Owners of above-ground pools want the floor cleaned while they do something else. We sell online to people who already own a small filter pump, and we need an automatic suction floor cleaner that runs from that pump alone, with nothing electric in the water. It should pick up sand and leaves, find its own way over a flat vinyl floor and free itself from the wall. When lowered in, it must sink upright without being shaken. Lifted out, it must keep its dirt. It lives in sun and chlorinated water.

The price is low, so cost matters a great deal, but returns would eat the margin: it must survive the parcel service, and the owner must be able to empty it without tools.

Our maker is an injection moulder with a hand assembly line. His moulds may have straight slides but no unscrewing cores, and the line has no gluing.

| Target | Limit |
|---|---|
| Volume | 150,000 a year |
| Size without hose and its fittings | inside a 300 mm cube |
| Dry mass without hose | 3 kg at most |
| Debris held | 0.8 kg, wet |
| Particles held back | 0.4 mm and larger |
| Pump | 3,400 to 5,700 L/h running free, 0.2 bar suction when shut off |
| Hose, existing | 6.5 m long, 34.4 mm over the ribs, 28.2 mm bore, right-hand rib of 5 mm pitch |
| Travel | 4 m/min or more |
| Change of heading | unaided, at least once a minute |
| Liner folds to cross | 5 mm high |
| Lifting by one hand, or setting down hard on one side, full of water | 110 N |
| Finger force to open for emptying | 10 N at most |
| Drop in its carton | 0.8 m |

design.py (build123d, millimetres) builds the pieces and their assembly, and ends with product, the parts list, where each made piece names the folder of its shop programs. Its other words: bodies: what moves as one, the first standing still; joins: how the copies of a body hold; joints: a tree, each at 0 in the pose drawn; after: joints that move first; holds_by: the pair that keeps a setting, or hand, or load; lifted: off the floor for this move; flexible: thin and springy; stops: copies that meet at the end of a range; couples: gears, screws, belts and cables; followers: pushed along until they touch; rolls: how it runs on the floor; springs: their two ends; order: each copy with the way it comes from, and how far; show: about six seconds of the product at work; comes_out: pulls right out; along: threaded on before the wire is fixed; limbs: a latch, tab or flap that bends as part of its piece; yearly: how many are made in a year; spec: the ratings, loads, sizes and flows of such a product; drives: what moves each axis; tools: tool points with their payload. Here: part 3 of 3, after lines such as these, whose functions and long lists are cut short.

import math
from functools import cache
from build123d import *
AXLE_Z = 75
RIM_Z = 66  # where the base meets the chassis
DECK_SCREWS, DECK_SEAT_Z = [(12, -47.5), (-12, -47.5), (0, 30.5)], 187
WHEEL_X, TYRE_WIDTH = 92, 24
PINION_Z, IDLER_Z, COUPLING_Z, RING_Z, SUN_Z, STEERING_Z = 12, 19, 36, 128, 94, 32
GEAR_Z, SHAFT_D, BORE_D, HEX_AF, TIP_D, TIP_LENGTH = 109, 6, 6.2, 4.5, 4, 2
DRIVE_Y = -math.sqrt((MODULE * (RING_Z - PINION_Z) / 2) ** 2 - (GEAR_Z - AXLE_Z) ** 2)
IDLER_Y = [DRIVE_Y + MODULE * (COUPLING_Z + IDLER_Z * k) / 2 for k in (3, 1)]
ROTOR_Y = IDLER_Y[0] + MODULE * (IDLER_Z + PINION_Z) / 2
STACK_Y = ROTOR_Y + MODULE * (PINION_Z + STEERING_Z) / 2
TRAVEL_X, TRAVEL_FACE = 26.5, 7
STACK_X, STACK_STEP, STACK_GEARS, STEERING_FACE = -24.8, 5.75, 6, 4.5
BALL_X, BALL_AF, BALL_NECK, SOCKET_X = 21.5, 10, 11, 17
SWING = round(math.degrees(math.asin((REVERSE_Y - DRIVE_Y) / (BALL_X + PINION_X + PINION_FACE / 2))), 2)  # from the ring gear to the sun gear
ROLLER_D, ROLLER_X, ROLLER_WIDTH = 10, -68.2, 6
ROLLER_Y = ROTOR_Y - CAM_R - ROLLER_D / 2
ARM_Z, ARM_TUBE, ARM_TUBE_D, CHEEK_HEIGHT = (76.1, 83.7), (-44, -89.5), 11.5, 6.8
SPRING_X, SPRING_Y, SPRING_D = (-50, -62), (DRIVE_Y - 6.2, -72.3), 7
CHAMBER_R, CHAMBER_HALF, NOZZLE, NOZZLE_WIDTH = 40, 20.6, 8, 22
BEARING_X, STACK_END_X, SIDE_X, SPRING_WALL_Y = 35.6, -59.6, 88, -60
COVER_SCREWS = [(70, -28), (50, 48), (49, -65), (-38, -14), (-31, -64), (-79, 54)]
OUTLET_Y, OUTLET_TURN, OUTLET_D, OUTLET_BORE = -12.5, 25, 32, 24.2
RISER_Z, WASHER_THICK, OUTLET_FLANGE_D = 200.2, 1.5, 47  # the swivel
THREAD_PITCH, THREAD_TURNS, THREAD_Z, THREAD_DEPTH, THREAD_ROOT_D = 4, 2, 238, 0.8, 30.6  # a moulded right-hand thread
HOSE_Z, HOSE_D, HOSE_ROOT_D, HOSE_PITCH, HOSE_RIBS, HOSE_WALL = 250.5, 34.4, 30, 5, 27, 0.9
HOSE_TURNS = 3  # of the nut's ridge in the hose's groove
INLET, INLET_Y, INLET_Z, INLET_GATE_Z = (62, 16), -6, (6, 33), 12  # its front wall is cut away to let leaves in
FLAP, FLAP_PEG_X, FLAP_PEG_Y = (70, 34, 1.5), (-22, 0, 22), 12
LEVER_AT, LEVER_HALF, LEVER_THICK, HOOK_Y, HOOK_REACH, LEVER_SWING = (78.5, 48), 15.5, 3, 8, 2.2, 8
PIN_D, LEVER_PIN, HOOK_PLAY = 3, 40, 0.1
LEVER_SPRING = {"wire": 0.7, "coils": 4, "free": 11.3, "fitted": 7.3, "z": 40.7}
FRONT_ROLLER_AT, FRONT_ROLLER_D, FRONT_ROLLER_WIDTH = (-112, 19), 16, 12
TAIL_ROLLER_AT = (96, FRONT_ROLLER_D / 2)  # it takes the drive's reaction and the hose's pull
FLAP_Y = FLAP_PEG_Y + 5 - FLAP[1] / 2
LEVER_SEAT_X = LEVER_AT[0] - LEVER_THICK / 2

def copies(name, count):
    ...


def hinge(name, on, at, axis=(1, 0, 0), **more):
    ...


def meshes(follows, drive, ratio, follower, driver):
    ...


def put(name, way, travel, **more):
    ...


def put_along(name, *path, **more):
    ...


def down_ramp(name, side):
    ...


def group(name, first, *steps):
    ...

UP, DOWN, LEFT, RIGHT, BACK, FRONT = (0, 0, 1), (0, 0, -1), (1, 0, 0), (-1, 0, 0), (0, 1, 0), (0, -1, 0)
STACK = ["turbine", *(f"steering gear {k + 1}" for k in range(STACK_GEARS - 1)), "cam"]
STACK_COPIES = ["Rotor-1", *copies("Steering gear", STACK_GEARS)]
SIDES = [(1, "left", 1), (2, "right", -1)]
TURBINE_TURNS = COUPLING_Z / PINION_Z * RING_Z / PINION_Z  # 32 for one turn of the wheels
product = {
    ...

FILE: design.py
    "bodies": {
        "frame": ["Chassis-1"],
        "turbine": ["Rotor-1"],
        "idler 1": ["Idler-1"],
        "idler 2": ["Idler-2"],
        "drive shaft": ["Coupling gear-1", "Drive shaft-1", "Wheel pinion-1", "Pinion clip-1"],
        "steering arm": ["Steering arm-1", "Cam roller pin-1"],
        "cam roller": ["Cam roller-1"],
        "steering shaft": ["Steering shaft-1", "Ball end-1", "Wheel pinion-2", "Pinion clip-2", "Shaft clip-1"],
        **{f"{name} wheel": [f"Wheel-{k}", f"Tyre-{k}", f"Wheel bush-{k}", f"Wheel bush-{k + 2}"] for k, name, _ in SIDES},
        **{name: [copy] for name, copy in zip(STACK[1:-1], STACK_COPIES[1:])},
        "cam": [STACK_COPIES[-1], "Cam-1"],
        "hose swivel": ["Outlet-1", "Sealing ring-1"],
        "collar nut": ["Collar nut-1"],
        "hose": ["Hose-1", "Hose float-1"],
        "base": ["Base-1", "Net frame-1", "Net mesh-1", "Inlet flap-1", "Front roller pin-1", "Tail roller pin-1", *(c for name in ("Brush holder", "Brush", "Lever pin", "Lever spring") for c in copies(name, 2))],
        "front roller": ["Front roller-1"],
        "tail roller": ["Tail roller-1"],
        **{f"{name} lever": [f"Release lever-{k}"] for k, name, _ in SIDES},
    },
    "joins": [
        *([f"{a}-{k}", f"{b}-{k}", "press"] for a, b in (("Tyre", "Wheel"), ("Brush", "Brush holder")) for k in (1, 2)),
        *([f"Wheel bush-{k + n}", f"Wheel-{k}", "press"] for k in (1, 2) for n in (0, 2)),
        *([f"{a}-{k}", b, "press"] for a, b in (("Stub axle", "Chassis-1"), ("Trim float", "Turbine cover-1"), ("Lever pin", "Base-1")) for k in (1, 2)),
        *([f"Axle clip-{k}", f"Stub axle-{k}", "snap"] for k in (1, 2)),
        *([f"Brush holder-{k}", "Base-1", "snap"] for k in (1, 2)),
        *(["Spring seat-1", half, "snap"] for half in ("Chassis-1", "Turbine cover-1")),
        ["Pinion clip-1", "Drive shaft-1", "snap"],
        ["Pinion clip-2", "Steering shaft-1", "snap"],
        ["Shaft clip-1", "Steering shaft-1", "snap"],
        ["Coupling gear-1", "Drive shaft-1", "press"],
        ["Wheel pinion-1", "Drive shaft-1", "press"],
        ["Wheel pinion-2", "Steering shaft-1", "press"],
        ["Ball end-1", "Steering shaft-1", "press"],
        ["Cam roller pin-1", "Steering arm-1", "press"],
        ["Front roller pin-1", "Base-1", "press"],
        ["Tail roller pin-1", "Base-1", "press"],
        ["Inlet flap-1", "Base-1", "press"],  # buttoned over the pegs' heads
        ["Net mesh-1", "Net frame-1", "weld"],
        ["Net frame-1", "Base-1", "press"],
        ["Hose float-1", "Hose-1", "press"],
    ],
    "joints": [
        hinge("turbine", "frame", (0, ROTOR_Y, GEAR_Z)),
        *(hinge(f"idler {k + 1}", "frame", (TRAVEL_X, y, GEAR_Z)) for k, y in enumerate(IDLER_Y)),
        hinge("drive shaft", "frame", (BEARING_X, DRIVE_Y, GEAR_Z)),
        hinge("steering arm", "frame", (BALL_X, DRIVE_Y, sum(ARM_Z) / 2), DOWN, range=[0, SWING]),
        hinge("cam roller", "steering arm", (ROLLER_X - ROLLER_WIDTH / 2, ROLLER_Y, GEAR_Z)),
        hinge("steering shaft", "steering arm", (sum(ARM_TUBE) / 2, DRIVE_Y, GEAR_Z)),
        *(hinge(f"{name} wheel", "frame", (side * (WHEEL_X + TYRE_WIDTH / 2), 0, AXLE_Z)) for _, name, side in SIDES),
        *(hinge(name, "frame", (STACK_X - (k + 1) * STACK_STEP, (STACK_Y, ROTOR_Y)[k % 2], GEAR_Z)) for k, name in enumerate(STACK[1:])),
        hinge("hose swivel", "frame", (0, OUTLET_Y, RISER_Z), UP),
        {"name": "collar nut", "type": "screw", "on": "hose swivel", "moves": "collar nut", "at": [0, OUTLET_Y, THREAD_Z], "axis": list(UP), "pitch": THREAD_PITCH,
         "range": [0, 360 * (THREAD_TURNS + 1)], "comes_out": True, "holds_by": ["Sealing ring-1", "Collar nut-1"]},
        {"name": "hose", "type": "screw", "on": "collar nut", "moves": "hose", "at": [0, OUTLET_Y, HOSE_Z], "axis": list(UP), "pitch": HOSE_PITCH,
         "range": [0, 360 * (HOSE_TURNS + 2)], "comes_out": True, "holds_by": ["Hose-1", "Collar nut-1"]},
        {"name": "base", "type": "slide", "on": "frame", "moves": "base", "at": [0, 0, RIM_Z], "axis": list(DOWN), "range": [0, 60], "comes_out": True, "lifted": True,
         "after": {"left lever": LEVER_SWING, "right lever": LEVER_SWING}, "holds_by": ["Release lever-1", "Chassis-1"]},
        hinge("front roller", "base", (0, *FRONT_ROLLER_AT)),
        hinge("tail roller", "base", (0, *TAIL_ROLLER_AT)),
        *(hinge(f"{name} lever", "base", (side * LEVER_AT[0], 0, LEVER_AT[1]), (0, side, 0), range=[0, LEVER_SWING]) for _, name, side in SIDES),
    ],
    "stops": [
        {"joint": "steering arm", "at": SWING, "between": ["Steering arm-1", "Chassis-1"]},
        {"joint": "collar nut", "at": 0, "between": ["Collar nut-1", "Outlet-1"]},
        {"joint": "hose", "at": 0, "between": ["Hose-1", "Collar nut-1"]},
        {"joint": "base", "at": 0, "between": ["Base-1", "Chassis-1"]},
        *({"joint": f"{name} lever", "at": at, "between": [f"Release lever-{k}", "Base-1"]} for k, name, _ in SIDES for at in (0, LEVER_SWING)),
    ],
    "couples": [
        meshes("idler 1", "turbine", -PINION_Z / IDLER_Z, "Idler-1", "Rotor-1"),
        meshes("idler 2", "idler 1", -1, "Idler-2", "Idler-1"),
        meshes("drive shaft", "idler 2", -IDLER_Z / COUPLING_Z, "Coupling gear-1", "Idler-2"),
        meshes("steering shaft", "drive shaft", 1, "Ball end-1", "Coupling gear-1"),
        meshes("left wheel", "drive shaft", PINION_Z / RING_Z, "Wheel-1", "Wheel pinion-1"),
        # true while the cleaner runs ahead; in a dip of the cam the pinion meshes with the sun gear, at -12 / 94
        meshes("right wheel", "steering shaft", PINION_Z / RING_Z, "Wheel-2", "Wheel pinion-2"),
        *(meshes(STACK[k + 1], STACK[k], -PINION_Z / STEERING_Z, STACK_COPIES[k + 1], STACK_COPIES[k]) for k in range(STACK_GEARS)),
    ],
    "followers": [{"joint": "steering arm", "between": ["Cam roller-1", "Cam-1"], "toward": 1}],
    "limbs": [{"name": "inlet flap", "of": "Inlet flap-1", "box": [[-FLAP[0], -FLAP[1], -1], [FLAP[0], 7, 3]], "at": [0, FLAP_Y + 7, INLET_Z[1] + FLAP[2]], "axis": list(RIGHT), "range": [0, 40]}],
    "springs": [
        *({"copy": f"Steering spring-{k + 1}", "from": ["frame", [x, SPRING_Y[1], GEAR_Z]], "to": ["steering arm", [x, SPRING_Y[0], GEAR_Z]]} for k, x in enumerate(SPRING_X)),
        *({"copy": f"Lever spring-{k}", "from": ["base", [side * (LEVER_SEAT_X - LEVER_SPRING["fitted"]), 0, LEVER_SPRING["z"]]], "to": [f"{name} lever", [side * LEVER_SEAT_X, 0, LEVER_SPRING["z"]]]} for k, name, side in SIDES),
    ],
    "drives": [{"joint": "turbine", "by": ["Chassis-1", "Rotor-1"], "rated": 0.01, "peak": 0.035, "speed": 2040, "brake": False}],
    "tools": [{"on": "Base-1", "at": [0, INLET_Y, INLET_Z[0]], "payload_kg": 0.8}],
    "rolls": {"along": [0, -1, 0], "wheels": [["left wheel", "Tyre-1"], ["right wheel", "Tyre-2"], ["tail roller", "Tail roller-1"]], "driven_by": "left wheel"},
    "order": [
        group("rotor set", "Main shaft-1", put("Rotor-1", LEFT, 75), *(put(f"Steering gear-{k}", RIGHT, 65) for k in (2, 4, 6)), put("Cam-1", RIGHT, 35)),
        group("stack set", "Stack pin-1", *(put(f"Steering gear-{k}", RIGHT, 45) for k in (1, 3, 5))),
        *(group(f"idler set {k}", f"Idler pin-{k}", put(f"Idler-{k}", LEFT, 20)) for k in (1, 2)),
        group("arm set", "Steering arm-1", put("Cam roller-1", BACK, 15), put("Cam roller pin-1", RIGHT, 20)),
        group("drive set", "Drive shaft-1", put("Shaft bush-1", RIGHT, 20), put("Coupling gear-1", RIGHT, 12), put("Shaft bush-2", LEFT, 22),
              put("Wheel pinion-1", LEFT, 15), put("Pinion clip-1", UP, 12)),
        group("steering set", "Steering shaft-1", put("Wheel pinion-2", RIGHT, 15), put("Pinion clip-2", UP, 12)),
        group("top", "Centre shell-1", put("Handle-1", UP, 60), put(copies("Handle screw", 2), DOWN, 40)),
        *(group(f"{name} wheel set", f"Wheel-{k}", put(f"Wheel bush-{k}", (-side, 0, 0), 15), put(f"Wheel bush-{k + 2}", (side, 0, 0), 15), put(f"Tyre-{k}", (-side, 0, 0), 30))
          for k, name, side in SIDES),
        *(group(f"brush set {k}", f"Brush holder-{k}", put(f"Brush-{k}", DOWN, 10)) for k in (1, 2)),
        *(group(f"lever set {k}", f"Release lever-{k}", put(f"Lever spring-{k}", (-side, 0, 0), 12)) for k, _, side in SIDES),
        group("net", "Net frame-1", put("Net mesh-1", UP, 5)),
        group("tray", "Base-1",
              put(["Front roller-1", "Tail roller-1"], DOWN, 20),
              put(["Front roller pin-1", "Tail roller pin-1"], LEFT, 30),
              *(put(f"@lever set {k}", (side, 0, 0), 30) for k, _, side in SIDES),
              *(put_along(f"Lever pin-{k}", (0, -LEVER_PIN - 2, 0), (0, 0, 40)) for k in (1, 2)),
              put("Inlet flap-1", UP, 40),
              *(put(f"@brush set {k}", DOWN, 20) for k in (1, 2)),
              put("@net", UP, 20)),
        group("hose end", "Hose-1", put("Hose float-1", DOWN, 95), put("Collar nut-1", DOWN, 40, lead=HOSE_PITCH, at=[0, OUTLET_Y, HOSE_Z])),
        {"put": ["Chassis-1"]},
        *(put(f"Stub axle-{k}", (side, 0, 0), 20) for k, _, side in SIDES),
        put(copies("Axle clip", 2), UP, 70),
        put(["Ballast-2", "Ballast-4"], UP, 70),
        put(["Ballast-1", "Ballast-3"], UP, 70),
        put(copies("Ballast screw", 4), UP, 30),
        # the shafts go in one at a time, and lie unloaded in their seats until the cover is screwed down
        put("@rotor set", UP, 90),
        down_ramp("@stack set", 1),
        *(down_ramp(f"@idler set {k}", -1) for k in (1, 2)),
        put("@arm set", UP, 80),
        down_ramp("@drive set", -1),
        put_along("Ball end-1", (-12, 0, 0), (0, 0, 60)),
        put("@steering set", RIGHT, 130),
        put("Shaft clip-1", UP, 50),
        put("Turbine cover-1", UP, 60),
        put(copies("Cover screw", len(COVER_SCREWS)), UP, 45),
        put(copies("Steering spring", 2), FRONT, 90),
        put("Spring seat-1", FRONT, 90),
        put(copies("Trim float", 2), UP, 30),
        put("Swivel washer-1", UP, 10),
        put("Outlet-1", UP, 20),
        put(["Left shell-1", "Right shell-1"], UP, 140),
        put(copies("Shell screw", 4), DOWN, 80),
        put("@top", UP, 190),
        put(copies("Deck screw", len(DECK_SCREWS)), UP, 40),
        *(step for k, name, side in SIDES for step in (
            put(f"@{name} wheel set", (side, 0, 0), 40), put(f"Hub cap-{k}", (side, 0, 0), 15), put(f"Hub screw-{k}", (side, 0, 0), 20))),
        put("Sealing ring-1", UP, 25),
        put("@hose end", UP, 25, lead=THREAD_PITCH, at=[0, OUTLET_Y, THREAD_Z]),
        # the sprung levers swing on their pins as the hooks ride over the chassis, and click in
        put("@tray", DOWN, 80),
    ],
    "show": [
        {"move": {"inlet flap": 35}, "seconds": 0.3},
        {"move": {"turbine": -360 * TURBINE_TURNS, "hose swivel": 120, "front roller": 1440}, "seconds": 2.6, "steady": True},
        {"move": {"turbine": -360 * 52, "hose swivel": 300, "front roller": 2340}, "seconds": 1.6, "steady": True},
        {"move": {"inlet flap": 0, "left lever": LEVER_SWING, "right lever": LEVER_SWING}, "seconds": 0.4},
        {"move": {"base": 50}, "seconds": 0.7},
        {"move": {"base": 0}, "seconds": 0.6},
        {"move": {"left lever": 0, "right lever": 0}, "seconds": 0.2},
    ],
    "spec": {
        "size": [250, 260, None],
        "grams": 2400,
        "loads": [{"on": "Handle-1", "newtons": 110, "way": list(UP)}],  # three times its weight with the tray full of water
        "flows": [{"of": "water", "bar": 0.2, "in": [0, INLET_Y, INLET_GATE_Z + 2], "out": [0, OUTLET_Y, HOSE_Z + HOSE_RIBS * HOSE_PITCH - 3], "open": {"inlet flap": 40}, "bore": NOZZLE - 1}],
    },
}
